We need a tracked bomb disposal robot for police and army search teams. They work in trains, coaches and stairwells where the big robots don't fit, so today somebody in a suit walks in. The operator stands well away and sees only what the robot sends back, by radio or cable. It has to pass a 480 mm aisle, turn round in a 1.2 m corridor, climb 40 degree stairs with 200 mm risers and do 5 km/h. If it loses a track it must still drive home. If it dies, two people must be able to roll it away.

It lifts 8 kg at full reach, and that reach should be at least 1.5 m above the floor and 1 m past its front. It grips things up to 220 mm across and mustn't drop them when the power goes. It also carries our disruptor, which is recoilless, weighs 3 kg and clamps onto two parallel 14 mm round bars at 70 mm centres. Two people lift the robot, so 80 kg at most with its battery, and stowed it goes under a 650 mm shelf in the van. A job lasts two hours, most of it standing and watching, on a 24 V pack that can be swapped in the field and flown without dangerous-goods papers. It works in rain and gets hosed down afterwards.

We'll build 60 a year, and I want the build cost under 30,000 euros. We have the usual special-vehicle shop: machining, sheet metal and welding, printers, a paint line and an electronics bench. Foundries, forges, extruders, moulders, gear cutters and rubber firms are all within reach.

**Design reasoning**

**What the aisle and the stairs fix**

The aisle limits the width, and width is what keeps an outstretched arm from tipping the robot sideways. I take 430 mm over the tracks, which leaves 25 mm a side. On 40 degree stairs with 200 mm risers the noses lie 200/sin 40 = 311 mm apart. A flat track run of 638 mm therefore always touches two of them, and that sets the outer axles. Overall the tracks are 908 mm long, and their corners sweep a circle of √(908² + 430²) = 1,005 mm.

**Tracks laid over driven wheels**

A toothed track on a sprocket and idlers grips better, but the robot stops when the track comes off. Front flippers climb well, but they add two drives and their mass. I use six tyred wheels, all driven, with a corded rubber track stretched over each three. Without its track, that side still drives on its tyres.

One 350 W right-angle gearmotor a side drives the rear axle, and two 06B chains pass the drive forward. An 80 kg robot on 40 degrees needs 80 × 9.81 × sin 40 = 504 N, or about 30 Nm a side at 119.5 mm radius. The motor gives 22 Nm rated and 60 Nm peak, so stairs are a load for minutes. At 830 degrees a second the track runs at 1.7 m/s.

Each wheel turns free on its axle until a keyed coupler with two pins locks it. Pulling six hairpins and couplers lets people roll a dead robot; the hairpins then go back in to keep the wheels on. Between the wheels, a skid stops the lower run after 31 mm of rise over a stair nose.

**An arm that folds onto the deck**

The robot can't turn in the aisle, so the arm stands on a turret that swings 130 degrees each way. The shoulder is 320 mm up and 285 mm ahead of the middle axle. Over the middle axle it would tip the robot less, but forward reach would fall from 1,190 to 905 mm. Links of 448, 505 and 406 mm add up to 1,359 mm and fold back over the hull. A telescopic arm would need a long sealed slide.

With 8 kg in the jaws, 1.33 m from the shoulder, the load asks 104 Nm there. The arm's own estimated weight adds about 89 Nm, 193 Nm in all. The elbow needs about 106 Nm and the wrist 33 Nm.

**Joints that hold without current**

A linear actuator at the shoulder is cheap, but it can't give the 200 degree swing that folding needs. A worm lying in the arm can. The shoulder worm is module 3 with a 25-tooth bronze wheel. It is rated 215 Nm, and its tooth force is 215/0.0377 = 5.7 kN. Its lead angle of 5.2 degrees resists back-driving, and the 120 W motor has a spring brake as well.

Elbow and wrist share one smaller cartridge, module 2, rated 63 Nm. That covers the wrist. At the elbow, two chains from 10 to 22 teeth raise it, so a 133 Nm rating asks only 133/2.2 = 60 Nm of the wheel. The turret's worm gearmotor and 90:30 gears give 45 Nm. A fully loaded arm on a 10 degree side slope needs about 193 × sin 10 = 34 Nm.

**The claw**

Roll is rated 10 Nm, against 7.8 Nm for 8 kg held 100 mm off the axis. The gripping motor sits inside the hollow spindle and turns a 12 × 2 screw. Its nut moves two fingers through links, and it slides on two prongs that keep the load's weight off the screw. At 35 degrees a finger the tips stand 253 mm apart. Finger plates and claw head are 7075, and the nut is phosphor bronze.

The disruptor's two bars stand beside the forearm, with an aiming camera and two lasers on them.

**Seeing over the arm**

A low camera would look into the arm. A hand-set mast puts a zoom camera's lens at about 765 mm, and about 145 mm higher when extended, then folds forward. Pan is rated 1 Nm and tilt 0.6 Nm. The head weighs about 1.3 kg by estimate, centred within some 20 mm of either axis, which asks at most 1.3 × 9.81 × 0.02 = 0.26 Nm. Four more cameras show front, rear, claw and aim.

**Hull, water and battery**

The hull is a welded tub of 5052 sheet, 4 mm below and 5 mm at the sides, under a 6 mm deck on a gasket. Axles run behind lip seals, and the battery hatch seals on a rim 8 mm above the deck.

Lithium would save several kilograms, but a pack of this energy needs the papers that the brief rules out. Two sealed lead-acid blocks weigh 5 kg, cost less and hold 24 × 8 = 192 Wh at the slow rate they are sold by, or about 70 W over two hours.

**Wires through turning joints**

Only power, CAN and two video lines run up the arm, because the motor drivers sit near their motors. At the turret the cable lies in a 480 mm coil. It twists 130/0.48 = 271 degrees a metre, and a stud in a groove stops the turret at 133 degrees. The shoulder has a similar spiral. The elbow shaft's 15.75 mm bore has no room for one, so a slip ring sits there. The wrist cable loops outside, and roll and pan have slip rings.

**Making sixty a year**

A die at, say, 12,000 euros costs 200 euros a robot in the first year. For some twenty housings that is 4,000 of the 30,000 euros, and their bearing seats would still need machining. So housings and arm shells are machined from 6061 stock, plates are laser cut, and axles and arm shafts are turned from 42CrMo4. Just short of the elbow the upper arm is a box about 54 × 52 mm, stressed to about 10 MPa, where 6061-T6 has a fatigue strength of about 95 MPa; screw threads and knocks set its walls, not strength. Only the tracks get a mould. Motors, bearings, worm wheels, chains, tyres, cameras and slip rings are bought.

**Building and servicing it**

The hull is welded and coated, then takes axle units, chains, gearmotors and boards. The arm is built lying on its left side and wired before its right shells close. It goes onto the deck, and the deck onto the hull. Mast, wheels, tracks and hatch follow. Screws at the front axles set the track tension. To change the pack, the operator raises the arm and undoes two knobs. If the pack is flat, a spare on the charging socket raises the arm. If the arm itself is dead, its rest unscrews and the hatch slides out sideways, but the pack can't be lifted out past the arm. So the shoulder needs a hand drive, which has to be worked out.

**Check against the brief**

- Aisle: met, 430 mm.
- Corridor: met at 1,005 mm with the rear anti-tip bar pinned upright; missed with it down, at about 1.23 m, and with it pinned for stairs, when its end stands 0.625 m from the middle and sweeps 1.25 m. Nobody can reset it mid-job, so it must get shorter and still hold on stairs; the length that does both has to be worked out.
- Stairs: missed until the tracks have rollers, and then to be tested. The torque is there for minutes, but the tracks are driven by friction and may slip when wet. A 200 mm riser also stands 65 mm above the front axle, so the cleats must first pull the robot up its face. Wet rubber may not manage that, so each track needs a raised roller before its front wheel, whose place and mass have to be worked out within the corridor's 1.2 m and the 80 kg.
- Speed: met on motor figures, 6.2 km/h.
- Lost track: to be tested. Rolling away: met in the open; missed in the aisle, where 25 mm a side leaves hardly any room to pull the couplers. For that the brakes need a hand release at the rear, and its way there from the motors' tails, some 280 mm ahead of the rear wall, has to be worked out; the gears' drag is to be tested.
- 8 kg at full reach: missed straight ahead until the ballast is in, and then to be tested. The joints are rated for it, but by estimate the robot tips at about 9 kg, which is little margin. Lifting machines commonly keep a quarter in hand, here 10 kg, so the rear needs 3 kg of ballast: about the front axle, 9 + 3 × 0.7/1.3 = 10.6 kg. Rollers and hinged pads will weigh ahead of that axle and take some of this back, so the ballast is to be settled by tipping the robot with them fitted. Missed to the side, where I rate it 4 kg; the narrow width costs that. The disruptor takes off about 2 kg more. The controller is to halt the arm at these limits, and how it senses the load has to be worked out; will the buyer accept them?
- Reach: met, 1,679 mm up and 1,190 mm forward.
- Grip: the jaws open 253 mm, but a sure hold at 220 mm is missed. There each finger stands 30 degrees out and pushes the load forward, so only the pads' friction keeps it. Wet rubber may not give tan 30 = 0.58, so the pads must hinge and lie flat. Hinged at their middle they open only about 217 mm, so the fingers must also swing wider, and the links for that have to be worked out.
- Power loss: arm joints met by worms and brakes. The jaws rely on screw friction, to be tested with grease. A 3 mm lead would need 3/(π × 10.5) = 0.09 of it, about what greased bronze gives, and behind the grip motor there is no room for a brake. So the lead is 2 mm, which needs only 2/(π × 11) = 0.06 but makes the jaws a third slower.
- Disruptor bars: sizes met, 14 mm at 70 mm. Only the grip of two wing screws would keep the pair from turning about the lower bar, so in each clamp an M4 screw stands in a hole in the bar as a pin. 3 kg hanging 100 mm off the lower bar asks 2.94/0.007 = 420 N of a pin, or 420/8.8 = 48 MPa.
- Mass: not shown yet. I aim for 68 kg, and the pieces add up to about 71 kg, 74 kg with ballast but without the rollers. That leaves 6 kg of the 80 for them, the hinged pads, the shoulder's hand drive and the brakes' hand release, whose masses must be added up before release. The carrying rails stand only 13 mm off the deck, so two people lift it by straps or hooks, not by hand.
- Stowed height: met, 588 mm at the antenna tip.
- Two hours: to be tested. Steady driving empties the pack in about half an hour. 24 V: met, two 12 V blocks in series. Swapping: met by two knobs while the arm works, missed when it is dead. Flying: sealed lead-acid needs no papers if its maker has proved it spill-proof and its poles are covered (IATA A67). A hood covers them; the maker's proof is still to be got.
- Radio and cable: a radio and a socket for the cable are fitted; the range is to be tested. Rain and hosing: to be tested.
- Cost: not costed; the parts list must be priced before release. Milling, laser cutting, the shared worm cartridge and lead-acid serve it.

One more weak spot: the shoulder's hexagon has 0.08 mm of play. That is 0.08/7.2 × 1,360 = 15 mm at the finger tips as a link passes upright. The elbow's sprockets sit on such hexagons too. All of them need a fit without play, clamped or bonded.

**Open points**

- The model that follows doesn't have the ballast, the rollers, the shorter anti-tip bar, the brakes' hand release, the shoulder's hand drive, the arm's load sensing, the hexagons without play or the hinged pads on wider fingers. They hold up its release.

design.py (build123d, millimetres) builds the pieces and their assembly, and ends with product, the parts list, where each made piece names the folder of its shop programs. Part 1 of 6:

FILE: design.py
"""Tracked bomb disposal robot: six wheels under two tracks, a turret arm with claw, and a camera mast. It faces -x."""
from collections import namedtuple
from contextlib import contextmanager
from functools import cache
from math import acos, atan2, asin, cos, degrees, hypot, pi, radians, sin, sqrt, tan

from build123d import *


# Running gear
AXLE_PITCH, AXLE_Z = 319, 135
TYRE_R, TYRE_W, WHEEL_Y, SIDEWALL_RING_R = 118, 50, 179, 98
TYRE_FREE_R = 120  # the track is drawn to about 390 N, which presses it 2 into the tyres
TAKE_UP, LET_OFF, FRONT_FLANGE_D = 8, 3, 99  # a screw draws each front axle so far forward in its slots, or lets it back: 22 of track
CARCASS_W, CARCASS_T, GUIDE_SUNK, TRACK_BAR_W, TRACK_BAR_T = 52, 3, 2.5, 14, 2  # a steel bar is moulded in under each pair of guides
RIM_D, RIM_LIP_D, RIM_W, RIM_LIP, RIM_WALL, HUB_D, HUB_W = 156, 166, 24, 4, 3, 44, 11
RIBS, RIM_BOLT_R, DRIVE_PIN_R = 5, 55, 17
TRACK_W, BELT_T, CLEAT_H, CLEAT_ROOT, CLEAT_TIP, CLEATS = 72, 6, 11, 24, 14, 32
GUIDE_W, GUIDE_FOOT_W, GUIDE_H, GUIDE_T, GUIDE_OUT = 20, 26, 50, 10, 30
HOUSING_Y, HOUSING_L, HOUSING_D, HOUSING_FLANGE_D, HOUSING_BOLT_R = 115, 51, 56, 82, 35
AXLE_D, AXLE_END_D, AXLE_END_Y, HAIRPIN_Y, SPROCKET_W = 20, 18, 213, 207.4, 16
CHAIN_PITCH, CHAIN_W, CHAIN_H, TOOTH_W, TOOTH_RISE, ROLLER_D = 9.525, 13.5, 8.2, 5.3, 2, 6.35  # ISO 606, 06B
AXLE_TEETH, SLIPPER_FLAT, SLIPPER_L, SLIPPER_H, SLIPPER_W, SLIPPER_R = 20, 90, 138, 14, 15, 50
# A slipper presses each chain's upper strand down by its dip. From the least dip to the most it takes up 20 of chain, over two links
DIP, DIP_LEAST, DIP_MOST = 32.4, 16, 49
BRACKET_L, BRACKET_W, BRACKET_T, BRACKET_GAP, BRACKET_BOLT_X, BRACKET_BOLT_DROP = 130, 41, 5, 40, 50, 16
SKID_X, SKID_Z, SKID_OUT, SKID_DROP, SKID_W, SKID_FOOT_W, SKID_SOLE, SKID_T = 160, 104, 70, 56, 76, 120, 24, 3

# Hull
HULL_X, HULL_Y, FLOOR_Z, CHINE, SIDE_T, BELLY_T = 395, 130, 74, 41, 5, 4
FRAME_Z, FRAME_T, FRAME_W, GASKET_T, DECK_Z, DECK_T = 197, 8, 22, 1.2, 212, 6  # the gasket is squeezed to 1
BATTERY_X, BLOCK_L, BLOCK_W, BLOCK_H, CASE_T = 13, 151, 65, 94, 1.5
CRADLE_T, CRADLE_PLAY, CRADLE_LEAD_IN, CRADLE_SLOPE, PACK_HANDLE_D = 15, 0.3, 6.5, 30, 12
OPENING_L, OPENING_W, COAMING_W, COAMING_H = 2 * BLOCK_W + 12, BLOCK_L + 15, 9, 8  # the rim round the battery's opening
HATCH_L, HATCH_W, HATCH_T, HATCH_GASKET_T, HATCH_SEAL, HATCH_STOP_D = 170, 210, 5, 6, 4, 10  # sponge, squeezed by a third with about 500 N
HATCH_Z, REST_TOP, REST_FOOT = DECK_Z + COAMING_H + HATCH_SEAL, 289, 6
BOX_X, BOX_L, BOX_W, BOX_H = 324, 104, 120, 48
CARRY_X, CARRY_Y, CARRY_H, CARRY_POSTS, POST_R, POST_T = -45, 119, 20, (160, 310), 11, 12  # the carrying rails, and their posts from the middle
FRONT_CAMERA_Z, EYE_Y, FRONT_EYE_Z, REAR_EYE_Z = 152, 92, 172, 184
BAR_X, BAR_Z, BAR_Y, BAR_D, BAR_L, BAR_TAIL, BAR_BEND, BAR_LOCK, LUG_T = 418, 132, 112, 16, 205, 12, 40, 26, 12
BAR_STAIR_ANGLE, BAR_SHOULDER, MAST_SHOULDER, PIVOT_PLAY = 25, 20, 8, 0.3  # raised for stairs and ramps; ISO 7379 shoulders
FRONT_TRAY_Z, REAR_TRAY_Z, TRAY_T, STANDOFF_H, BOARD_T = 88, 150, 3, 10, 1.6

# Arm
TURRET_X, DISC_R, DISC_Z, DISC_T, TURRET_BORE = -285, 90, 216, 10, 100
V_RING_D, V_RING_W, SPIGOT_H, SPIGOT_BORE, TURRET_PILOT_D = 124, 8, 3, 94, 20  # V-120L, at its fitted width
# A stud on the deck stands in a groove under the turret disc, whose ends stop the turret just past its swing
TURRET_SWING, TURRET_OVERRUN, STUD_R, STUD_ANGLE, STUD_D, STUD_H, STUD_ROOM = 130, 3, 81, -90, 12, 8, 1
RING_D, RING_SPLIT_D, RING_H, RING_INNER_R, RING_OUTER_R = 160, 130, 16, 56, 74
SHOULDER_Z, CHEEK_R, CHEEK_Y, CHEEK_T, COVER_T = 320, 44, 27, 31, 2
UPPER_L, UPPER_HALF, UPPER_END_R, SHELL_WALL, SHELL_FLOOR, WORM_SLANT = 448, 26, 27, 3.5, 3, 16
FORE_L, FORE_RISE, FORE_HALF, FORE_TOP, FORE_BOTTOM, CROSS_X = 505, 54, 27, 112, 22, 140.5  # 48 links of chain reach the cross shaft
CASE_BIG_R, CASE_SMALL_R, CASE_H, CASE_FLOOR, CASE_WALL, ELBOW_TEETH, CROSS_TEETH = 45, 27, 31, 8, 6.5, 22, 10
ELBOW_D, ELBOW_BORE, ELBOW_KEY_L, WHEEL_KEY_L = 30, 15.75, 45, 25
CAPSULE_D, CAPSULE_L, CAPSULE_Z, ROTOR_D, ROTOR_L = 15.5, 28, 40, 7.8, 4  # the slip ring in the elbow shaft
SHOE_X, SHOE_Y, SHOE_L, SHOE_H, SHOE_T, SHOE_CROWN, SHOE_SOCKET = 74, 21, 24, 7, 15, 60, 4  # the chain shoes, at their crowns
HAND_OFFSET, HAND_R, HAND_HALF, HAND_L, BARREL_L, ROLL_DROP = 60, 37, 29, 58, 103, 11
PIVOT_X, PIVOT_R, FINGER_L, FINGER_T, FINGER_GAP = 190, 15, 216, 5, 16
LINK_PIN, LINK_L, NUT_PIN_R, LEAD, JAW_SWING = (10, 45), 42, 13, 2, 35
LINK_EYE_R, LINK_WAIST, LINK_WAIST_R, CLAW_NUT_L = 6.5, 9, 60, 12  # the links' waists clear the finger pins' heads and clips
PRONG_W, PRONG_IN, PRONG_OUT, PRONG_PLAY = 9.6, 9, 20, 0.1  # the claw nut's two guides
GEAR_ROOM, BUSH_BORE, BUSH_D, BUSH_L, BUSH_PLAY = 13, 13, 15, 7, 0.05  # beyond the roll gears' room, a bush carries the pinion's hub
RAIL_D, RAIL_WALL, RAIL_PLAY, RAIL_OUT, RAIL_LOW, RAIL_GAP, RAIL_TIP, SIGHT_X, CLAMP_X = 14, 3, 0.25, 75, 54, 70, 560, 356, 275

# Mast
MAST_X, MAST_Y, MAST_Z, MAST_FOOT_W, MAST_CHEEK_T, MAST_KNOB_R = 368, -100, 335, 40, 6, 24
MAST_PIN_AT, MAST_PLAY = (-MAST_FOOT_W / 2 - 3, 27), 0.2  # the lock pin lies before the upright foot
OUTER_TUBE_D, OUTER_TUBE_L, INNER_TUBE_D, INNER_TUBE_L, TUBE_WALL, TUBE_Z, MAST_BUSH_L = 32, 195, 25, 295, 2, 12, 50
HEAD_Z, HEAD_HALF, HEAD_BASE_H, HEAD_TOP, HEAD_RIGHT, HEAD_POST, HEAD_LEFT, TILT_Z = 315, 23, 44, 146, -36, 34, 74, 116
CAMERA_L, CAMERA_W, CAMERA_H = 112, 62, 66
ANTENNA_X, ANTENNA_Y, ANTENNA_POST_H, ANTENNA_HOLDER_H, WHIP_L = 348, 100, 133, 108, 155
REAR_CAMERA_Z, MICROPHONE_Z = 70, 184

TURRET_ANGLE, SHOULDER_ANGLE, FORE_ANGLE, WRIST_ANGLE, ROLL_ANGLE = -4, 1.5, 5.3, 168, 20
MAST_LEAN, PAN_ANGLE, TILT_ANGLE, BAR_ANGLE = 5, 75, 25, 30

# Gearing and boards
WormSet = namedtuple("WormSet", "m teeth face worm_d thread bearing span width height plate motor_d motor_l face_r screws")
# Throated wheels of CuAl10Ni on hardened worms, sliding at under 0.15 m/s. By DIN 3996, at 215 and 63 N m: flanks 545 and 525 MPa of 660, roots 48 and 42 MPa of 128.
BIG = WormSet(3, 25, 24, 33, 18, "7203", 26, 46, 46, 86, 42, 140, 17, (-34, 56))
SMALL = WormSet(2, 25, 18, 22.4, 13, "7001", 19, 48, 36, 57, 36, 106, 14, (-26, 36))
ARM_HEX, CROSS_HEX, HEX_PLAY = 25, 14, 0.08  # across flats: the shoulder wheel and the elbow's sprockets sit on hexagons
SHOULDER_RING, ELBOW_RING, WRIST_RING, TURRET_RING = (60, 72, 2), (42, 56, 2), (36, 48, 2), (164, 174, 5)  # magnet code rings: bore, outside, height
READER_T, READER_REACH, READER_GAP = 4.5, 19, 0.5  # a reading head, from its sensor to its screws, and its air gap over the ring
Spur = namedtuple("Spur", "m wheel pinion")
TURRET_GEARS, ROLL_GEARS, PAN_GEARS = Spur(2, 90, 30), Spur(1, 39, 17), Spur(1, 29, 17)
BACKLASH, MOTOR_PLATE_T, ROLL_GEAR_BORE, TURRET_FACE = 0.1, 5, 20.1, 9.5  # backlash in modules
WORM_SHIM_T = 1  # peeled from 1.6 to what each cartridge measures, for 0 to 0.03 of preload
BOARDS = {"Joint driver": (124, 40), "Power board": (84, 70), "Controller": (80, 150), "Track driver": (70, 150)}
# Under each bridge of the track driver, a gap pad and a block lead its heat into the rear tray
BRIDGE_X, BRIDGE_Y, HEAT_BLOCK_L, HEAT_BLOCK_W, HEAT_SCREW_X, GAP_PAD_T = -12, {1: -50, 2: 42}, 34, 20, 11, 1
HEAT_BLOCK_T = STANDOFF_H - TRAY_T - GAP_PAD_T
# Nets of the boards' sockets, from pin 1. VB: battery, VL: its fused logic rail, VM: behind the contactor, VA and VH: its fused arm and head rails.
BUS = ("VA", "VL", "CANH", "VID1", "VID2", "GND", "GND", "CANL", "RET1", "RET2")  # RET: a video line's own return
TRUNK = ("VH", "VL", "CANH", "VID1", "VID2", "VID3", "COIL", "GND", "GND", "CANL", "RET1", "RET2", "RET3", "GND")  # a pair in each column
LINK = ("VL", "GND", "CANH", "CANL", "COIL")
MAST_NETS = ("PAN_A", "PAN_B", "TILT_A", "TILT_B", "+12V", "GND", "ZOOM", "VID4", "RET4")
FRONT_NETS, REAR_NETS = ("+12V", "GND", "VID3", "RET3"), ("+12V", "GND", "VID5", "RET5", "MIC", "GND")
RADIO_NETS = ("+12V", "GND", "TX", "RX", "VIDEO", "SOUND", "VOICE")
BOX_NETS = ("COIL", "STOP", "SPEAKER", "GND", "LINE_A", "LINE_B", "LINE_VIDEO", "GND", "VH", "GND", "CANH", "CANL")

# Standard parts
PITCH = {3: 0.5, 4: 0.7, 5: 0.8, 6: 1, 8: 1.25, 10: 0.75, 12: 1.5, 16: 1.5, 20: 1}
CLEAR = {3: 3.4, 4: 4.5, 5: 5.5, 6: 6.6, 8: 9}
CAP_HEAD, BUTTON_HEAD = {3: 5.5, 4: 7, 5: 8.5, 6: 10}, {3: 5.7, 4: 7.6, 5: 9.5, 6: 10.5}
KEYS = {4: (4, 2.5, 1.8), 6: (6, 3.5, 2.8), 8: (7, 4, 3.3)}  # DIN 6885, by width: height, depth in shaft, depth in hub
BEARINGS = {"6204": (20, 47, 14), "6906": (30, 47, 9), "6904": (20, 37, 9), "6807": (35, 47, 7), "6804": (20, 32, 7),
            "6803": (17, 26, 5), "6801": (12, 21, 5), "7203": (17, 40, 12), "7001": (12, 28, 8), "3000": (10, 26, 12)}
SEAL_T, SEAL_GAP = 1, 0.8  # cover gaskets, free and squeezed
LEAD_IN, TIGHT, BEARING_TIGHT, DOWEL_D, RING_DOWEL_D = 0.5, 0.02, 0.01, 5, 3
DOWEL_DEPTH, SLOT_TRAVEL, SLOT_PLAY = 7.5, 0.5, 0.03  # of two dowels far apart the second stands in a slot, with so much room each way and across
DOWEL_POSITION = 0.02  # the zone for the holes of two dowels that stand closer
PX, NX, PY, NY, PZ, NZ = (1, 0, 0), (-1, 0, 0), (0, 1, 0), (0, -1, 0), (0, 0, 1), (0, 0, -1)
CUT = Mode.SUBTRACT


def polar(r, angle, about=(0, 0)):
    return about[0] + r * cos(radians(angle)), about[1] + r * sin(radians(angle))


def ring(r, count, start=0, about=(0, 0)):
    return [polar(r, start + 360 * k / count, about) for k in range(count)]


def grid(dx, dy, about=(0, 0)):
    """The corners of a rectangle with these half sides; two points if one of them is 0."""
    return [(about[0] + x, about[1] + y) for x in sorted({-dx, dx}) for y in sorted({-dy, dy})]


def at_x(x, points=((0, 0),)):
    return [(x, y, z) for y, z in points]


def at_y(y, points=((0, 0),)):
    return [(x, y, z) for x, z in points]


def at_z(z, points=((0, 0),)):
    return [(x, y, z) for x, y in points]


def chain_r(teeth):
    return CHAIN_PITCH / 2 / sin(pi / teeth)


def centres(gears):
    return gears.m * (gears.wheel + gears.pinion) / 2


def lead_angle(s):
    return degrees(asin(s.m / s.worm_d))


def worm_lead(s):
    return pi * s.m / cos(radians(lead_angle(s)))


def worm_centres(s):
    return (s.teeth * worm_lead(s) / pi + s.worm_d) / 2


def board_holes(name, about=(0, 0)):
    return grid(BOARDS[name][0] / 2 - 4, BOARDS[name][1] / 2 - 4, about)


def slanted(out, along):
    """A point of the upper arm, measured from the shoulder toward its worm and along it."""
    return polar(along, WORM_SLANT, polar(out, WORM_SLANT - 90))


# Hole patterns that two pieces share
AXLES = (-AXLE_PITCH, 0, AXLE_PITCH)
FLOOR_TOP, DECK_UNDER = FLOOR_Z + BELLY_T, DECK_Z - DECK_T
DECK_SCREWS = [(76 * k, y) for k in range(-5, 5) for y in (-117, 117)] + grid(383, 40) + [(380, 117), (333, -117), (383, -66)]  # none lies under the mast
HOUSING_SCREWS, RIM_BOLTS = ring(HOUSING_BOLT_R, 4, 45), ring(RIM_BOLT_R, RIBS, 36)
SKID_SCREWS, LUG_SCREWS = grid(11, 11, (0, 28)), (137, 161)
LUG_Y = BAR_Y - BAR_D / 2 - 0.2 - LUG_T / 2
SLIPPER_Y = chain_r(AXLE_TEETH) - DIP + CHAIN_H / 2  # its sole, above the axles
BRACKET_BOLTS, CHAIN_LANES = grid(BRACKET_BOLT_X, 0, (0, -BRACKET_BOLT_DROP)), {lane: HOUSING_Y - (lane - 0.5) * SPROCKET_W for lane in (1, 2)}
FRONT_HOUSING_SCREWS, DRAW_SCREWS = grid(12, 36.5), grid(HOUSING_Y + 5, 0, (0, AXLE_Z))
SIDE_SCREWS = grid(7, 0, (183, 186))
GEARMOTOR_Y, GEARMOTOR_FEET, FOOT_HOLE, RISER_T, SHIM_T = 46, grid(24, 22, (-13, 0)), 7.6, 8, 2
PILLARS, TRAY_MOUNTS, CRADLE_SCREWS = [(104, -66), (104, 66), (256, 0)], grid(115, 68, (-215, 0)), grid(77, 50, (BATTERY_X, 0))
POWER_BOARD_AT, HULL_DRIVER_AT, TRACK_DRIVER_AT, CONTROLLER_AT = (-225, -42), (-252, 52), (147, 0), (228, 0)
HEAT_BLOCKS = [(TRACK_DRIVER_AT[0] + BRIDGE_X, TRACK_DRIVER_AT[1] + y) for y in BRIDGE_Y.values()]
CARRY_SCREWS = [c for x in CARRY_POSTS for c in grid(x, CARRY_Y, (CARRY_X, 0))]
CONTACTOR_AT, FUSE_AT, POST_AT, RADIO_AT, BOX_WINDOW = (-140, -38), (-122, 22), (-150, 62), (346, 0), (299, 0)
SWITCH_AT, CHARGE_AT, GLANDS = (-130, -80), (-130, 80), {"mast": (235, -95), "sensors": (285, -88), "antenna": (292, 92)}
HANDLE_AT = (-25, 52)
CAMERA_SCREWS, BOX_SCREWS, HATCH_KNOBS, HANDLE_SCREWS, REST_SCREWS = grid(17, 17), grid(46, 54), grid(0, 94), grid(48, 0, HANDLE_AT), grid(0, 39.5)
REST_X, STOP_AT, SPEAKER_AT, TETHER_AT, TOOL_OUTPUT_AT = 37, (-22, -22), (14, 26), (30, 17), (-22, 24)
BOX_PLUG_AT = (-38, 22, 22)
PINION_X, STUD_AT = TURRET_X + centres(TURRET_GEARS), polar(STUD_R, STUD_ANGLE, (TURRET_X, 0))
DRIVE_COVER_SCREWS, TURRET_MOTOR_SCREWS = [(18, -41), (18, 41), (80, -25), (80, 25)], grid(19, 19)
RING_INNER_SCREWS, RING_OUTER_SCREWS, TURRET_SENSOR_AT = ring(RING_INNER_R, 8, 22.5), ring(RING_OUTER_R, 8, 22.5), (TURRET_X, 85.5)
HUB_DOWELS, RING_DOWELS, BARREL_DOWELS = grid(RING_INNER_R, 0), ring(RING_OUTER_R, 2), grid(22, 0, (0, 24))
CHEEK_SCREWS, CHEEK_SCREW_Y, CHEEK_CABLE_Y = (-35, -17, 17, 35), 41, 42
DRIVE_TRUNNION_SCREWS, CABLE_TRUNNION_SCREWS = ring(29, 6), ring(24, 4, 65)
CHEEK_COVER_SCREWS = [(0, 39.5), (-39.5, -4), (39.5, -4), (-26, -82), (26, -82)]
UPPER_SCREWS = [slanted(25, -41.2), (32, 39.5), (160, 34), (290, 28.5), (400, 23), (400, -22), (300, -24.5), (222, -26.5)]
UPPER_DOWELS, FORE_DOWELS = [(90, 37), (345, -24.5)], [(93, 30.5), (479, 27)]
FORE_SCREWS = [(102, 60), (178, 28), (323.5, 28), (323.5, 106), (468, 28), (537.5, 66)]
UPPER_BOARD_AT, FORE_BOARDS_AT, BOSS_H = (316, 2), [(253, 50), (394, 50)], 4
TIE_POST_AT, TIE_POST, TURRET_LEAD_AT, CABLE_GROOVE = (408, 0), 16, (42, 25), [(104, 38), (124, 29.2), (160, 29.2), (170, 38)]
SENSOR_SCREWS, READER_SCREWS = grid(0, 6), grid(0, 6, (READER_REACH, 0))
CASE_L, CASE_ANGLE = hypot(CROSS_X, FORE_RISE), degrees(atan2(FORE_RISE, CROSS_X))
CASE_SCREWS, CASE_CABLE, FORE_GROMMETS = (CASE_L - 25, CASE_L - 57), CASE_L - 41, [(x, 40) for x in (400, 420, 440)]
CASE_COVER_SCREWS = [(-41.2, 0), (15, 39.7), (15, -39.7), (115, 27.6), (115, -27.6), (CASE_L + 23.2, 0)]
WRIST_SCREWS, BARREL_SCREWS, HAND_COVER_SCREWS = ring(17.5, 6), grid(31.5, 23), [(54, 4), (54, -22), (-32, -4)]
GREASE_PORT = (0, HAND_HALF, 26)
RETAINER_SCREWS, CLAW_SCREWS, SMALL_MOTOR_SCREWS = [(-24, -25.5), (-24, 25.5), (14, -23), (14, 23)], grid(12, 17.5), grid(9.5, 0)
JAW_SCREWS, JAW_HOLES, CLAW_CAMERA_AT = [(128, 33), (143, 26)], grid(0, 7, (158, 16)), (120, -58)
CLAMP_SCREWS, RAIL_CLAMP_SCREWS = grid(28, 0, (0, 18)), grid(20, 0, (0, -12))
MAST_BASE_SCREWS, MAST_CHEEK_SCREWS, MAST_BASE_H = [(-16, 0), (0, 0)], grid(16, 0, (0, -110)), 26
HEAD_COVER_SCREWS, CAMERA_COVER_SCREWS = [(-28, 5.5), (24, 5.5), (66, 5.5), (39.5, 60), (39.5, 138)], grid(51.5, 28.5)
TILT_SCREWS, HEAD_MOTOR_SCREWS, HEAD_FRONT_SCREWS = ring(11, 4, 45), grid(0, 8, (3, 0)), [(20 + 26 * k, 15) for k in (-1, 0, 1)]
TILT_DOWN, TILT_UP, TILT_STOP_R = 45, 120, 18.5  # a screw head on the camera runs between two on the post
TILT_DOG = polar(TILT_STOP_R, (TILT_DOWN - TILT_UP) / 2)
TILT_STOPS = [polar(TILT_STOP_R, way * ((TILT_DOWN + TILT_UP) / 2 + 2 * degrees(asin(CAP_HEAD[4] / 2 / TILT_STOP_R))), (0, TILT_Z)) for way in (-1, 1)]


# Sketches and features that many pieces share. The features work on the part being built.

def wrap(circles):
    """The face inside a line drawn anticlockwise round circles (x, y, r); a negative r is a hollow corner, 0 a sharp one."""
    pairs = list(zip(circles, circles[1:] + circles[:1]))
    normals = [degrees(atan2(b[1] - a[1], b[0] - a[0]) - acos((a[2] - b[2]) / hypot(b[0] - a[0], b[1] - a[1]))) for a, b in pairs]
    edges = []
    for k, (a, b) in enumerate(pairs):
        if a[2]:
            sweep_angle = (normals[k] - normals[k - 1]) % 360 - 360 * (a[2] < 0)
            edges.append(Edge.make_three_point_arc(*(polar(a[2], normals[k - 1] + sweep_angle * f, a) for f in (0, 0.5, 1))))
        edges.append(Edge.make_line(polar(a[2], normals[k], a), polar(b[2], normals[k], b)))
    return Face(Wire(edges))


def rounded(corners, radius=0):
    """A polygon through corners (x, y) or (x, y, fillet radius)."""
    if sum(a[0] * b[1] - a[1] * b[0] for a, b in zip(corners, corners[1:] + corners[:1])) < 0:
        corners = corners[::-1]
    circles = []
    for before, here, after in zip(corners[-1:] + corners, corners, corners[1:] + corners[:1]):
        r, point = here[2] if len(here) > 2 else radius, Vector(*here[:2])
        back, on = (Vector(*before[:2]) - point).normalized(), (Vector(*after[:2]) - point).normalized()
        centre = point + (back + on).normalized() * (r / sin(acos(back.dot(on)) / 2)) if r else point
        circles.append((centre.X, centre.Y, r if on.cross(back).Z > 0 else -r))
    return wrap(circles)


def oblong(x0, x1, y0, y1, radius=0):
    return rounded([(x0, y0), (x1, y0), (x1, y1), (x0, y1)], radius)


def panel(length, width, radius=0, about=(0, 0)):
    return oblong(about[0] - length / 2, about[0] + length / 2, about[1] - width / 2, about[1] + width / 2, radius)


def disc(r, about=(0, 0)):
    return Face(Wire.make_circle(r, Plane((*about, 0))))


def pocket(face, bosses, corner):
    """The face less its bosses, with the corners that a cutter leaves."""
    for boss in bosses:
        face = max((face - boss).faces(), key=lambda f: f.area)
    return Face(face.outer_wire().offset_2d(-corner).offset_2d(corner))


def bent(line, t, r):
    """The section of a sheet of thickness t whose middle follows the line, with inside radius r."""
    points, left, right = [Vector(*p) for p in line], [], []
    ways = [(b - a).normalized() for a, b in zip(points, points[1:])]
    for point, before, after in zip(points, ways[:1] + ways, ways + ways[-1:]):
        shift, turn = Vector(0, 0, 1).cross(before + after) * (t / 2 / (1 + before.dot(after))), before.cross(after).Z
        radii = (0, 0) if abs(turn) < 1e-9 else (r, r + t) if turn > 0 else (r + t, r)
        left.append(((point + shift).X, (point + shift).Y, radii[0]))
        right.append(((point - shift).X, (point - shift).Y, radii[1]))
    return rounded(right + left[::-1])


def slab(face, z0, z1, mode=Mode.ADD, plane=Plane.XY):
    """Extrudes a sketch between two heights."""
    extrude(plane.offset(min(z0, z1)) * face, abs(z1 - z0), dir=plane.z_dir, mode=mode)


def turned(steps, bores=(), start=0, edge=LEAD_IN, mode=Mode.ADD, plane=Plane.XY):
    """Revolves steps and bores, each (diameter, up to z), with every outer corner chamfered."""
    def side(rows):
        return [p for (d, z), z0 in zip(rows, [start] + [z for _, z in rows]) for p in (Vector(d / 2, z0), Vector(d / 2, z))]
    line, corners = side(steps) + side(bores or [(0, steps[-1][1])])[::-1], []
    for before, here, after in zip(line[-1:] + line, line, line[1:] + line[:1]):
        back, on = before - here, after - here
        if edge and here.X and on.cross(back).Z > 0 and min(back.length, on.length) > 2.2 * edge:
            corners += [here + back.normalized() * edge, here + on.normalized() * edge]
        else:
            corners.append(here)
    spun(rounded([(p.X, p.Y) for p in corners]), mode, plane)


def spun(section, mode=Mode.ADD, plane=Plane.XY):
    revolve(plane * (Plane.XZ * section), Axis(plane.origin, plane.z_dir), mode=mode)


def mouths(points, out):
    return Locations(*[Plane(p, z_dir=out).location for p in points])


def studs(points, out, d, height):
    with mouths(points, out):
        Cylinder(d / 2, height, align=(Align.CENTER, Align.CENTER, Align.MIN))


def drill(points, out, d, depth):
    """Holes from points on a face that looks along out."""
    with mouths(points, out):
        Cylinder(d / 2, depth, align=(Align.CENTER, Align.CENTER, Align.MAX), mode=CUT)


def tap(points, out, m, depth):
    """Blind tapped holes, drilled three pitches deeper."""
    drill(points, out, m, depth)
    drill(points, out, m - PITCH[m], depth + 3 * PITCH[m])


def seat(points, out, d, depth, lead_in=LEAD_IN):
    drill(points, out, d, depth)
    with mouths(points, out):
        Cone(d / 2, d / 2 + lead_in, lead_in, align=(Align.CENTER, Align.CENTER, Align.MAX), mode=CUT)


def countersink(points, out, m, depth):
    seat(points, out, CLEAR[m], depth, (2.24 * m - CLEAR[m]) / 2)  # ISO 10642


def counterbore(points, out, m, depth, sunk):
    drill(points, out, CLEAR[m], depth)
    drill(points, out, CAP_HEAD[m] + 1, sunk)


def keyseat(d, width, middle, length):
    """In a shaft along z, on its +x side."""
    slab(wrap([(0, middle - length / 2, width / 2), (0, middle + length / 2, width / 2)]), d / 2 - KEYS[width][1], d / 2 + 1, CUT, Plane.YZ)


def keyway(d, width, z0, z1, about=(0, 0)):
    slab(oblong(about[0], about[0] + d / 2 + KEYS[width][2], about[1] - width / 2, about[1] + width / 2), z0, z1, CUT)


def involute(m, teeth, helix=0):
    """The outline of a 20 degree gear, with a tooth on +x."""
    pressure = atan2(tan(radians(20)), cos(radians(helix)))
    pitch_r = m * teeth / 2 / cos(radians(helix))
    base, tip, root = pitch_r * cos(pressure), pitch_r + m, pitch_r - 1.25 * m
    def half(r):
        roll = acos(min(base / r, 1))
        return degrees(pi / 2 / teeth - BACKLASH * m / 2 / pitch_r + tan(pressure) - pressure - tan(roll) + roll)
    flank, edges = (max(base, root), pitch_r, tip), []
    for k in range(teeth):
        middle, step = 360 * k / teeth, 360 / teeth
        for way in (-1, 1):
            edges.append(Edge.make_three_point_arc(*(polar(r, middle + way * half(r)) for r in flank)))
            if base > root:
                edges.append(Edge.make_line(*(polar(r, middle + way * half(base)) for r in (root, base))))
        edges.append(Edge.make_three_point_arc(*(polar(tip, middle + way * half(tip)) for way in (-1, 0, 1))))
        edges.append(Edge.make_line(polar(root, middle + half(root)), polar(root, middle + step - half(root))))
    return Face(Wire(edges))


def sprocket_teeth(teeth):
    """The mean tooth gap of ISO 606: a roller's seat between two convex flanks. A tooth lies on +x."""
    r, step = chain_r(teeth), 360 / teeth
    seat_r, seat_end, flank_r = 0.515 * ROLLER_D, 180 - (130 - 90 / teeth) / 2, ROLLER_D * (0.06 * (teeth + 2) + 0.004 * (teeth ** 2 + 180))
    centre = polar(seat_r + flank_r, seat_end, (r, 0))
    reach = hypot(*centre)
    flank_end = degrees(atan2(centre[1], centre[0]) + acos((reach ** 2 + flank_r ** 2 - (r + TOOTH_RISE) ** 2) / (2 * reach * flank_r)))
    flank = [polar(-flank_r, angle, centre) for angle in (seat_end, (seat_end + flank_end) / 2, flank_end)]
    gap = [(x, -y) for x, y in flank[::-1]] + [(r - seat_r, 0)] + flank + [polar(r + TOOTH_RISE, step / 2)]
    points = [Vector(p).rotate(Axis.Z, (k + 0.5) * step) for k in range(teeth) for p in gap]
    return Face(Wire([Edge.make_three_point_arc(*(points + points)[k:k + 3]) for k in range(0, len(points), 2)]))


def hexagon(flats, about=(0, 0)):
    return rounded(ring(flats / sqrt(3), 6, 0, about))


def hex_end(flats, start, clip_z, plane=Plane.XY):
    """A shaft's hexagon, and beyond it the round end that leads the hub on and takes its circlip."""
    groove, t = CIRCLIPS[flats]
    slab(hexagon(flats - HEX_PLAY), start, clip_z, plane=plane)
    turned([(groove, clip_z + t + 0.1), (flats - 0.1, clip_z + 3)], start=start + 1, plane=plane)


def dowel_holes(points, out, drill_point=118):
    """Blind and reamed."""
    for p in points:
        spun(rounded([(0, 0), (DOWEL_D / 2, 0), (DOWEL_D / 2, -DOWEL_DEPTH), (0, -DOWEL_DEPTH - DOWEL_D / 2 / tan(radians(drill_point / 2)))]), CUT, Plane(p, z_dir=out))


def dowel_slot(dowels, d, z0, z1):
    """For the second of two dowels. It points at the first, and so only keeps the piece from turning."""
    (x0, y0), (x1, y1) = dowels
    ends = ring(SLOT_TRAVEL, 2, degrees(atan2(y1 - y0, x1 - x0)), (x1, y1))
    slab(wrap([(*end, (d + SLOT_PLAY) / 2) for end in ends]), z0, z1, CUT)


# Standard parts

def screw_shank(m, length, top=0):
    point = min(0.12 * m, 0.6)
    return [(m / 2, top), (m / 2, point - length), (m / 2 - point, -length), (0, -length)]


def make_cap_screw(m, length):
    r = CAP_HEAD[m] / 2
    with BuildPart() as p:
        spun(rounded([(0, m), (0.9 * r, m), (r, 0.9 * m), (r, 0), *screw_shank(m, length)]))
        slab(hexagon({3: 2.5, 4: 3, 5: 4, 6: 5}[m]), 0.45 * m, m, CUT)
    return p.part


def make_button_screw(m, length):
    r, h = BUTTON_HEAD[m] / 2, 0.55 * m
    with BuildPart() as p:
        spun(rounded([(0, h), (0.48 * r, h), (0.9 * r, 0.4 * h), (r, 0.15 * h), (r, 0), *screw_shank(m, length)]))
        slab(hexagon({3: 2, 4: 2.5, 5: 3, 6: 4}[m]), 0.4 * h, h, CUT)
    return p.part


def make_flanged_screw(length):
    screw = make_button_screw(6, length)
    with BuildPart() as p:
        add(screw)
        studs(at_z(0), PZ, 13.6, 1.2)  # ISO 7380-2
    return p.part


def make_flat_screw(m, length):
    with BuildPart() as p:
        spun(rounded([(0, 0), (1.12 * m, 0), *screw_shank(m, length, -0.62 * m)]))
        slab(hexagon({3: 2, 4: 2.5, 5: 3, 6: 4}[m]), -0.44 * m, 0, CUT)
    return p.part


def make_set_screw(m, length):
    with BuildPart() as p:
        spun(rounded([(0, 0), *screw_shank(m, length)]))
        slab(hexagon(m / 2), -0.5 * m, 0, CUT)
    return p.part


def make_lock_nut(m):
    flats, height, top = {6: (10, 5.2, 7), 8: (13, 6.8, 9.2)}[m]
    with BuildPart() as p:
        slab(hexagon(flats), 0, height)
        spun(rounded([(0, height), (0.47 * flats, height), (0.4 * flats, top), (0, top)]))
        drill(at_z(top), PZ, m, top)
    return p.part


def make_key(width, length):
    with BuildPart() as p:
        Box(KEYS[width][0], width, length)
    return p.part


def make_dowel(d, length):
    with BuildPart() as p:
        turned([(d, length)], edge=d / 10)
    return p.part


CIRCLIPS = {14: (13.4, 1), 20: (19, 1.2), 25: (23.9, 1.2), 35: (33, 1.5)}  # DIN 471, by shaft: groove, thickness


def make_circlip(d):
    groove, t = CIRCLIPS[d]
    with BuildPart() as p:
        turned([(groove + 1.6 + d / 8, t)], [(groove, t)], edge=0)
        slab(oblong(0, d, -1, 1), 0, t, CUT)
    return p.part


def make_inner_ring(size):
    bore, outside, width = BEARINGS[size]
    with BuildPart() as p:
        turned([(bore + 0.32 * (outside - bore), width)], [(bore, width)], edge=0)
    return p.part


def make_outer_ring(size):
    bore, outside, width = BEARINGS[size]
    with BuildPart() as p:
        turned([(outside, width)], [(bore + 0.32 * (outside - bore) + 0.1, width)], edge=0.3)
    return p.part


def make_standoff():
    with BuildPart() as p:
        turned([(4.2, STANDOFF_H)], [(3, STANDOFF_H)], edge=0)
    return p.part


def make_lock_pin(grip):  # without its two balls
    with BuildPart() as p:
        turned([(5.95, 0), (11, 6), (6, 8)], start=-grip - 6)
    return p.part


def make_hairpin():
    with BuildPart() as p:
        with BuildLine() as wire:
            FilletPolyline((0, 15), (0, -25), (11, -25), (11, -18), (4, -12), (13.4, 0), (4, 12), (8, 18), radius=3.2)
        sweep(Plane((0, 15, 0), z_dir=PY) * disc(1.2), wire.line)
    return p.part


def make_star_knob(length):
    with BuildPart() as p:
        turned([(6, 0), (14, 11)], start=-length)
        slab(wrap([(*polar(11.5 + 4.5 * (k % 2), 36 * k), -4 if k % 2 else 4.5) for k in range(10)]), 10, 20)
    return p.part


def make_wing_screw():
    with BuildPart() as p:
        turned([(6, 0), (11, 8)], start=-16)
        slab(rounded([(-4, 1, 0), (4, 1, 0), (18, 10), (12, 18), (0, 7), (-12, 18), (-18, 10)], 3), -1.2, 1.2, plane=Plane.XZ)
    return p.part


def make_shoulder_screw(shoulder):
    with BuildPart() as p:
        turned([(6, -shoulder), (7.95, 0), (13, 5.5)], start=-shoulder - 11, edge=0.3)
        slab(hexagon(4), 2.5, 5.5, CUT)
    return p.part


def make_gland(bore):
    with BuildPart() as p:
        turned([(12, 0), (13, 16), (10, 18)], start=-6)
        slab(hexagon(14), 0, 3)
        slab(hexagon(14), 7, 14)
        drill(at_z(18), PZ, bore, 24)
    return p.part


def make_tie_mount():
    with BuildPart() as p:
        slab(panel(12, 12, 1), 0, 1)
        slab(panel(8, 5), 1, 3.5)
        slab(panel(4, 5), 1, 2.4, CUT)
    return p.part


# Hull

def belly_line():
    x, z, cut = HULL_X - BELLY_T / 2, FLOOR_Z + BELLY_T / 2, CHINE - BELLY_T / 2 * (1 - tan(pi / 8))
    return [(-x, FRAME_Z), (-x, z + cut), (cut - x, z), (x - cut, z), (x, z + cut), (x, FRAME_Z)]


BELLY_LINE, BELLY_BEND = belly_line(), 5
SKID_LINE, SKID_BEND = [(SKID_T / 2, 60), (SKID_T / 2, -SKID_T / 2), (SKID_OUT - SKID_T / 2, -SKID_T / 2),
                        (SKID_OUT - SKID_T / 2, SKID_T / 2 - SKID_DROP), (SKID_OUT - SKID_SOLE, SKID_T / 2 - SKID_DROP)], 4


def make_belly():
    with BuildPart() as p:
        slab(bent(BELLY_LINE, BELLY_T, BELLY_BEND), SIDE_T - HULL_Y, HULL_Y - SIDE_T, plane=Plane.XZ)
        drill([(AXLE_PITCH + x, y + side * GEARMOTOR_Y, FLOOR_Z) for x, y in GEARMOTOR_FEET for side in (-1, 1)], NZ, FOOT_HOLE, BELLY_T)
        drill(at_z(FLOOR_Z, PILLARS + CRADLE_SCREWS), NZ, CLEAR[5], BELLY_T)
        drill(at_z(FLOOR_Z, TRAY_MOUNTS), NZ, CLEAR[4], BELLY_T)
        drill([(-HULL_X, 0, FRONT_CAMERA_Z)], NX, 34.5, BELLY_T)
        drill([(-HULL_X, y, FRONT_CAMERA_Z + z) for y, z in CAMERA_SCREWS], NX, CLEAR[4], BELLY_T)
        drill(at_x(-HULL_X, grid(EYE_Y, 0, (0, FRONT_EYE_Z))), NX, CLEAR[8], BELLY_T)
        drill(at_x(HULL_X, grid(EYE_Y, 0, (0, REAR_EYE_Z))), PX, CLEAR[8], BELLY_T)
        drill([(HULL_X, y, z) for y in (-LUG_Y, LUG_Y) for z in LUG_SCREWS], PX, CLEAR[6], BELLY_T)
        drill(at_x(-HULL_X, DRAW_SCREWS), NX, CLEAR[5], BELLY_T)
    return p.part


def make_side_plate():
    half = [(HULL_X - CHINE, FLOOR_Z, 9), (HULL_X, FLOOR_Z + CHINE, 9), (HULL_X, FRAME_Z, 0)]
    with BuildPart() as p:
        slab(rounded(half + [(-x, z, r) for x, z, r in half[::-1]]), 0, SIDE_T)
        drill([(x, AXLE_Z, 0) for x in AXLES[1:]], NZ, HOUSING_D + 0.4, SIDE_T)
        drill([(x + u, AXLE_Z + v, 0) for x in AXLES[1:] for u, v in HOUSING_SCREWS], NZ, CLEAR[6], SIDE_T)
        for (u, v), d in [((0, 0), HOUSING_D + 0.4)] + [(c, CLEAR[6]) for c in FRONT_HOUSING_SCREWS]:
            slab(wrap([(AXLES[0] + u + shift, AXLE_Z + v, d / 2) for shift in (-TAKE_UP, LET_OFF)]), 0, SIDE_T, CUT)  # the housing's flange covers its slots
        drill([(x + u, SKID_Z + v, 0) for x in (-SKID_X, SKID_X) for u, v in SKID_SCREWS], NZ, CLEAR[6], SIDE_T)
        drill([(x + u, AXLE_Z + v, 0) for x in (-AXLE_PITCH / 2, AXLE_PITCH / 2) for u, v in BRACKET_BOLTS], NZ, CLEAR[6], SIDE_T)
        drill(at_z(0, SIDE_SCREWS), NZ, 5, SIDE_T)
    return p.part


def hull_rim():
    return panel(2 * HULL_X, 2 * HULL_Y, 2) - panel(2 * (HULL_X - FRAME_W), 2 * (HULL_Y - FRAME_W), 8) - oblong(-HULL_X + 16, 0, -30, 30, 3)


def make_top_frame():
    with BuildPart() as p:
        slab(hull_rim(), 0, FRAME_T)
        drill(at_z(0, DECK_SCREWS), NZ, 5, FRAME_T)
    return p.part


def make_deck_gasket():
    with BuildPart() as p:
        slab(hull_rim(), 0, GASKET_T)
        drill(at_z(0, DECK_SCREWS), NZ, CLEAR[5], GASKET_T)
    return p.part


def make_deck():
    def about(centre, points):
        return [(centre[0] + x, centre[1] + y, DECK_T) for x, y in points]
    with BuildPart() as p:
        slab(panel(2 * HULL_X, 2 * HULL_Y, 2), 0, DECK_T)
        slab(panel(OPENING_L, OPENING_W, 4, (BATTERY_X, 0)), 0, DECK_T, CUT)
        slab(panel(34, 84, 8, BOX_WINDOW), 0, DECK_T, CUT)
        countersink(at_z(DECK_T, DECK_SCREWS), PZ, 5, DECK_T)
        countersink(at_z(0, CARRY_SCREWS), NZ, 5, DECK_T)
        countersink(at_z(0, [STUD_AT]), NZ, 6, DECK_T)
        drill([(TURRET_X, 0, DECK_T)], PZ, RING_SPLIT_D - 2, DECK_T)
        drill(about((TURRET_X, 0), RING_OUTER_SCREWS), PZ, 5, DECK_T)
        drill(about((TURRET_X, 0), RING_DOWELS), PZ, RING_DOWEL_D, DECK_T)
        drill([(PINION_X, 0, DECK_T)], PZ, TURRET_PILOT_D, DECK_T)
        drill(about((PINION_X, 0), [TURRET_LEAD_AT]), PZ, 9, DECK_T)
        drill(about((PINION_X, 0), TURRET_MOTOR_SCREWS), PZ, CLEAR[5], DECK_T)
        drill(about((PINION_X, 0), DRIVE_COVER_SCREWS) + about((BOX_X, 0), BOX_SCREWS) + about(SWITCH_AT, grid(24, 0)), PZ, 4, DECK_T)
        drill(about(TURRET_SENSOR_AT, [(y, x) for x, y in SENSOR_SCREWS]) + about(RADIO_AT, grid(0, 30, (-12, 0))), PZ, CLEAR[3], DECK_T)
        drill(about((MAST_X, MAST_Y), MAST_BASE_SCREWS), PZ, 6, DECK_T)
        drill(about((ANTENNA_X, ANTENNA_Y), grid(19, 0)), PZ, 5, DECK_T)
        drill(at_z(DECK_T, [SWITCH_AT]), PZ, 35, DECK_T)
        drill(at_z(DECK_T, [CHARGE_AT]), PZ, 16, DECK_T)
        drill(at_z(DECK_T, GLANDS.values()), PZ, 12, DECK_T)
    return p.part


def make_skid():
    t, w = SKID_T, SKID_W / 2
    half = [(SKID_FOOT_W / 2, -SKID_DROP - 1, 0), (SKID_FOOT_W / 2, 9 - SKID_DROP, 0), (w, -14, 0), (w, 14, 0), (16, 50, 6)]
    with BuildPart() as p:
        slab(bent(SKID_LINE, t, SKID_BEND), -SKID_FOOT_W, SKID_FOOT_W, plane=Plane.YZ)
        slab(rounded(half + [(-x, z, r) for x, z, r in half[::-1]]), 1, -SKID_OUT - 1, Mode.INTERSECT, Plane.XZ)
        drill(at_y(0, SKID_SCREWS), NY, CLEAR[6], t)
    return p.part


def make_skid_gusset():
    with BuildPart() as p:
        slab(rounded([(SKID_T + 5, 0), (SKID_OUT - 10, 0), (SKID_OUT - 10, 3), (SKID_T + 3, 48), (SKID_T, 48), (SKID_T, 5)]), 0, SKID_T)
    return p.part


def make_tow_eye():
    with BuildPart() as p:
        turned([(8, 0), (18, 6)], start=-16)
        with Locations(Plane((0, 0, 17), z_dir=PY)):
            Torus(12, 3)
    return p.part


BAR_STOPS = [polar(BAR_D / 2 + CAP_HEAD[5] / 2, angle + way, polar(18, angle)) for angle, way in ((-BAR_ANGLE, -90), (90, 90))]


def bar_lug(out):
    """Locks the bar down as a prop, raised for climbing, or upright. The pivot's shoulder is sunk into its outer face."""
    wall = HULL_X - BAR_X
    with BuildPart() as p:
        slab(rounded([(wall, -12, 1), (4, -29), (33, -25), (33, 20), (10, 35), (wall, 35, 1)], 8), -LUG_T / 2, LUG_T / 2)
        drill(at_z(LUG_T / 2), PZ, 6, LUG_T)
        drill(at_z(out * LUG_T / 2), (0, 0, out), 8, LUG_Y + LUG_T / 2 - (BAR_Y + BAR_D / 2 + PIVOT_PLAY - BAR_SHOULDER))
        drill(at_z(LUG_T / 2, [polar(BAR_LOCK, angle) for angle in (-BAR_ANGLE, BAR_STAIR_ANGLE, 90)]), PZ, 6.1, LUG_T)
        drill(at_z(LUG_T / 2, BAR_STOPS), PZ, 5, LUG_T)
        tap([(wall, z - BAR_Z, 0) for z in LUG_SCREWS], NX, 6, 12)
    return p.part


def make_bar_lug():
    return bar_lug(1)


def make_right_bar_lug():
    return bar_lug(-1)


def make_anti_tip_bar():
    with BuildPart() as p:
        with BuildLine():
            path = FilletPolyline((-BAR_TAIL, -BAR_Y), (BAR_L, -BAR_Y), (BAR_L, BAR_Y), (-BAR_TAIL, BAR_Y), radius=BAR_BEND)
        with BuildSketch(Plane((-BAR_TAIL, -BAR_Y, 0), z_dir=PX)):
            Circle(BAR_D / 2)
            Circle(BAR_D / 2 - TUBE_WALL, mode=CUT)
        sweep(path=path)
        drill([(0, BAR_Y + BAR_D, 0)], PY, 8.1, 2 * (BAR_Y + BAR_D))
        drill([(BAR_LOCK, BAR_Y + BAR_D, 0)], PY, 6.1, 2 * (BAR_Y + BAR_D))
    return p.part


def make_bar_buffer():
    with BuildPart() as p:
        spun(rounded([(BAR_D / 2 - 0.25, -12, 0), (18, -12), (18, 12), (BAR_D / 2 - 0.25, 12, 0)], 6))
    return p.part


def make_hatch():
    with BuildPart() as p:
        slab(panel(HATCH_L, HATCH_W, 12), 0, HATCH_T)
        drill(at_z(0, HATCH_KNOBS), NZ, CLEAR[6], HATCH_T)
        countersink(at_z(0, HANDLE_SCREWS), NZ, 5, HATCH_T)
        drill([(REST_X + x, y, 0) for x, y in REST_SCREWS], NZ, 5, HATCH_T)
    return p.part


def make_hatch_gasket():  # closed-cell EPDM sponge; it also holds the pack down
    with BuildPart() as p:
        slab(panel(HATCH_L, HATCH_W, 12), 0, HATCH_GASKET_T)
        drill(at_z(0, HATCH_KNOBS), NZ, HATCH_STOP_D + 0.5, HATCH_GASKET_T)
    return p.part


def make_hatch_stop():
    with BuildPart() as p:
        turned([(HATCH_STOP_D, HATCH_SEAL)], [(6.4, HATCH_SEAL)], edge=0)
    return p.part

def make_coaming():  # lifts the seal out of the water on the deck, which closes the knobs' threads from below
    x, y, knob = OPENING_L / 2 + COAMING_W, OPENING_W / 2 + COAMING_W, HATCH_KNOBS[1][1]
    half = [(x, y, 4 + COAMING_W), (20, y), (10, knob + 9), (-10, knob + 9), (-20, y), (-x, y, 4 + COAMING_W)]
    with BuildPart() as p:
        slab(rounded(half + [(-c[0], -c[1], *c[2:]) for c in half], 6) - panel(OPENING_L, OPENING_W, 4), 0, COAMING_H)
        drill(at_z(0, HATCH_KNOBS), NZ, 6, COAMING_H)
    return p.part


def make_handle():
    with BuildPart() as p:
        with BuildLine(Plane.XZ) as bow:
            FilletPolyline((-48, 0), (-48, 46), (48, 46), (48, 0), radius=12)
        sweep(disc(5, (-48, 0)), bow.line)
        tap(at_z(0, grid(48, 0)), NZ, 5, 12)
    return p.part


def make_carry_rail():
    with BuildPart() as p:
        extrude(disc(RAIL_D / 2) - disc(RAIL_D / 2 - RAIL_WALL), CARRY_POSTS[-1] + POST_T / 2, both=True)
    return p.part


def make_carry_post():
    with BuildPart() as p:
        slab(arch(POST_R, CARRY_H) - disc((RAIL_D + RAIL_PLAY) / 2), -POST_T / 2, POST_T / 2)
        tap(at_y(-CARRY_H), NY, 5, 9)
        drill(at_y(POST_R), PY, 3, POST_R)
    return p.part


def make_arm_rest():  # unscrewed from above, it slides out and lets the hatch come off under the stowed arm
    half = [(46, 0, 1), (46, REST_FOOT, 1), (27, REST_FOOT, 6.2), (34, REST_TOP - HATCH_Z - HATCH_T, 6)]
    with BuildPart() as p:
        slab(rounded(half + [(-y, z, r) for y, z, r in half[::-1]]), -18, 18, plane=Plane.YZ)
        drill(at_z(0, REST_SCREWS), NZ, CLEAR[5], REST_FOOT)
    return p.part


def drive_outline(wall=0):
    return wrap([(x, y, 10 - wall) for x, y in [(-19, -22), (18, -37), (77, -21), (77, 21), (18, 37), (-19, 22)]])


def frame_gasket(outline, window, screws):
    with BuildPart() as p:
        slab(outline, 0, SEAL_T)
        slab(pocket(window, [disc(6, c) for c in screws], 6.5), 0, SEAL_T, CUT)
        drill(at_z(0, screws), NZ, CLEAR[4], SEAL_T)
    return p.part


def make_drive_gasket():
    return frame_gasket(drive_outline(), drive_outline(2.5), DRIVE_COVER_SCREWS)


def make_box_gasket():
    return frame_gasket(panel(BOX_L, BOX_W, 6), panel(BOX_L - 8, BOX_W - 8), BOX_SCREWS)


def make_drive_cover():
    with BuildPart() as p:
        slab(drive_outline(), 0, 44)
        slab(pocket(drive_outline(2.5), [disc(6, c) for c in DRIVE_COVER_SCREWS], 6.5), 0, 41.5, CUT)
        counterbore(at_z(44, DRIVE_COVER_SCREWS), PZ, 4, 44, 20)
    return p.part


def make_rear_box():
    with BuildPart() as p:
        slab(panel(BOX_L, BOX_W, 6), 0, BOX_H)
        slab(pocket(panel(BOX_L - 8, BOX_W - 8), [disc(6, c) for c in BOX_SCREWS], 6.5), 0, BOX_H - 3, CUT)
        counterbore(at_z(BOX_H, BOX_SCREWS), PZ, 4, BOX_H, 24)
        drill(at_z(BOX_H, [STOP_AT]), PZ, 22.5, 3)  # IEC 60947-5-1 panel hole
        drill(at_z(BOX_H, [SPEAKER_AT]), PZ, 36, 3)
        drill(at_x(BOX_L / 2, [TETHER_AT]), PX, 16, 4)
        slab(panel(34, 24, 4, TOOL_OUTPUT_AT), BOX_L / 2 - 4, BOX_L / 2, CUT, Plane.YZ)
        drill(at_x(BOX_L / 2, grid(0, 16, TOOL_OUTPUT_AT)), PX, 3, 4)
        drill([(-BOX_L / 2, 25, 24)], NX, 12, 4)
    return p.part


# Running gear

def axle_housing(flange_d, screws):
    _, d, w = BEARINGS["6204"]
    turned([(flange_d, 10), (HOUSING_D, HOUSING_L)], [(d, w), (d - 5, w + SPROCKET_W), (d, HOUSING_L)])
    drill(at_z(0, screws), NZ, 6, 10)


def make_axle_housing():
    with BuildPart() as p:
        axle_housing(HOUSING_FLANGE_D, HOUSING_SCREWS)
    return p.part


def make_bonded_seal():
    with BuildPart() as p:
        turned([(9, SEAL_T)], [(5.7, SEAL_T)], edge=0)
    return p.part


def make_front_housing():  # its rim is tapped for the screw that tensions the track
    with BuildPart() as p:
        axle_housing(FRONT_FLANGE_D, FRONT_HOUSING_SCREWS)
        tap([(-FRONT_FLANGE_D / 2, 0, 5)], NX, 5, 18)
    return p.part


AXLE_CLIP_Y = HOUSING_Y - 2 * SPROCKET_W
AXLE_KEY, MOTOR_KEY, COUPLER_KEY = (HOUSING_Y - SPROCKET_W, 25), (69, 14), (WHEEL_Y + HUB_W + 8, 14)  # middle, length


def axle(start):
    turned([(AXLE_D - 0.03, AXLE_CLIP_Y - 1.3), (CIRCLIPS[AXLE_D][0], AXLE_CLIP_Y), (AXLE_D, HOUSING_Y + HOUSING_L - 7), (25, WHEEL_Y - HUB_W),
            (AXLE_D - 0.06, WHEEL_Y + HUB_W), (AXLE_END_D - 0.05, AXLE_END_Y)], start=start)
    keyseat(AXLE_D, 6, *AXLE_KEY)
    keyseat(AXLE_END_D, 6, *COUPLER_KEY)
    drill([(0, AXLE_D / 2, HAIRPIN_Y)], PY, 2.6, AXLE_D)


def make_axle():
    with BuildPart() as p:
        axle(79.5)
    return p.part


def make_drive_axle():
    with BuildPart() as p:
        axle(58)
        keyseat(AXLE_D, 6, *MOTOR_KEY)
    return p.part


def make_axle_spacer():
    with BuildPart() as p:
        turned([(28.5, SPROCKET_W)], [(AXLE_D + 0.2, SPROCKET_W)])
        keyway(AXLE_D, 6, 0, SPROCKET_W)
    return p.part


def make_axle_seal():
    with BuildPart() as p:
        turned([(47, 7)], [(41, 4), (25, 7)], edge=0.3)
    return p.part


def sprocket(teeth, hub, start):
    turned(hub, start=start, edge=0)
    slab(sprocket_teeth(teeth), -TOOTH_W / 2, TOOTH_W / 2)


def make_axle_sprocket():
    half = SPROCKET_W / 2
    with BuildPart() as p:
        sprocket(AXLE_TEETH, [(36, half - 1), (28.5, half)], -half)
        seat(at_z(half), PZ, AXLE_D, SPROCKET_W)
        keyway(AXLE_D, 6, -half, half)
    return p.part


def make_chain(first, second, span, crown, lower=(), upper=()):  # its links are one band
    """lower and upper are the centres of the crowns that press on its strands."""
    def loop(rise):
        below, above = ([(x, y, rise - CHAIN_H / 2 - crown) for x, y in strand] for strand in (lower, upper[::-1]))
        return wrap([(0, 0, chain_r(first) + rise), *below, (span, 0, chain_r(second) + rise), *above])
    with BuildPart() as p:
        slab(loop(CHAIN_H / 2) - loop(-CHAIN_H / 2), -CHAIN_W / 2, CHAIN_W / 2)
        slab(loop(TOOTH_RISE + 0.02), -TOOTH_W / 2 - 0.1, TOOTH_W / 2 + 0.1, CUT)
    return p.part


def make_chain_tensioner():  # the slipper
    with BuildPart() as p:
        slab(oblong(-SLIPPER_L / 2, SLIPPER_L / 2, -5, SLIPPER_H, 2), -SLIPPER_W / 2, SLIPPER_W / 2)
        slab(wrap([(*c, SLIPPER_R) for c in grid(SLIPPER_FLAT / 2, 0, (0, SLIPPER_R))]), -SLIPPER_W, SLIPPER_W, Mode.INTERSECT)
        tap(at_y(SLIPPER_H, grid(SLIPPER_FLAT / 2, 0)), PY, 4, 8)
    return p.part


def make_tensioner_bracket():  # an angle whose two slotted legs straddle the skid's nuts
    under, wall, half = SLIPPER_Y + SLIPPER_H, HULL_Y - SIDE_T, BRACKET_L / 2
    top, foot = under + BRACKET_T, DIP_LEAST - DIP - BRACKET_BOLT_DROP - 7
    with BuildPart() as p:
        slab(oblong(-half, half, under, top), wall - BRACKET_W, wall)
        slab(rounded([(-half, foot), (half, foot), (half, top, 0), (-half, top, 0)], 5), wall - BRACKET_T, wall)
        slab(oblong(-BRACKET_GAP / 2, BRACKET_GAP / 2, foot, top), wall - 10, wall, CUT)
        for x, y in BRACKET_BOLTS:
            slab(wrap([(x, y + dip - DIP, CLEAR[6] / 2) for dip in (DIP_LEAST, DIP_MOST)]), wall - BRACKET_T, wall, CUT)
        for z in CHAIN_LANES.values():
            drill(at_y(top, grid(SLIPPER_FLAT / 2, 0, (0, z))), PY, CLEAR[4], BRACKET_T)
    return p.part


def make_track_gearmotor(up):
    with BuildPart() as p:
        slab(rounded([(-47, -47 * up), (30, -47 * up), (47, -30 * up), (47, 47 * up), (-47, 47 * up)], 4), -34, 34)
        turned([(58, -178), (67, -60), (48, -46)], start=-208, edge=2, plane=Plane((0, -22 * up, 0), z_dir=PX))
        drill(at_z(34), PZ, 36.2, 30)
        tap(at_y(-47 * up, GEARMOTOR_FEET), (0, -up, 0), 6, 13)
    return p.part


def make_gearmotor_hub():
    with BuildPart() as p:
        turned([(36, 34)], [(AXLE_D, 34)], start=4.1)
        keyway(AXLE_D, 6, 4, 34)
    return p.part


def make_motor_riser():
    with BuildPart() as p:
        slab(panel(66, 62, 8, (-13, 0)) - panel(30, 36, 8, (-13, 0)), 0, RISER_T)
        drill(at_z(0, GEARMOTOR_FEET), NZ, FOOT_HOLE, RISER_T)
    return p.part


def make_motor_shim():  # the axle places the gearmotor; each foot's shim is peeled to the gap that the welded hull leaves
    with BuildPart() as p:
        turned([(16, SHIM_T)], [(6.4, SHIM_T)], edge=0)
    return p.part


def make_rim_half():
    inside = RIM_D / 2 - RIM_WALL
    with BuildPart() as p:
        turned([(RIM_D, RIM_W - RIM_LIP), (RIM_LIP_D, RIM_W)], [(AXLE_D, HUB_W), (2 * inside, RIM_W)], edge=0)
        sector = disc(inside) & rounded([polar(2.5 / sin(pi / RIBS), 180 / RIBS), (2 * inside, 2.5), polar(2.5, 360 / RIBS - 90, polar(2 * inside, 360 / RIBS))])
        bay = pocket(sector.faces()[0], [disc(HUB_D / 2)], 6.5)
        for k in range(RIBS):
            slab(Rot(0, 0, 360 * k / RIBS) * bay, RIM_WALL, HUB_W, CUT)
        drill(at_z(0, RIM_BOLTS), NZ, CLEAR[6], RIM_WALL)
        drill(at_z(0, grid(0, DRIVE_PIN_R)), NZ, 5.1, HUB_W)
    return p.part


def tyre(shoulder):  # the foam core isn't drawn
    bead = RIM_W - RIM_LIP + 2  # free size: the rim halves squeeze the bead by 9% and stretch the crowned bore by 4%
    half = [(RIM_D / 2 - 3, 10, 0), (RIM_D / 2, 12, 0), (RIM_D / 2, bead, 0), (RIM_LIP_D / 2, bead, 0), (RIM_LIP_D / 2, RIM_W - 1, 0), (RIM_LIP_D / 2 + 6, TYRE_W / 2, 6), (TYRE_FREE_R, TYRE_W / 2, shoulder)]
    spun(rounded(half + [(r, -z, f) for r, z, f in half[::-1]]))


def make_ribbed_tyre():
    with BuildPart() as p:
        tyre(14)
        for z in (-6, 6):
            spun(panel(6, 2.5, 0, (TYRE_FREE_R, z)), CUT)
        for c in grid(3, TYRE_W / 2, (SIDEWALL_RING_R, 0)):
            spun(panel(1.5, 2, 0, c), CUT)
    return p.part
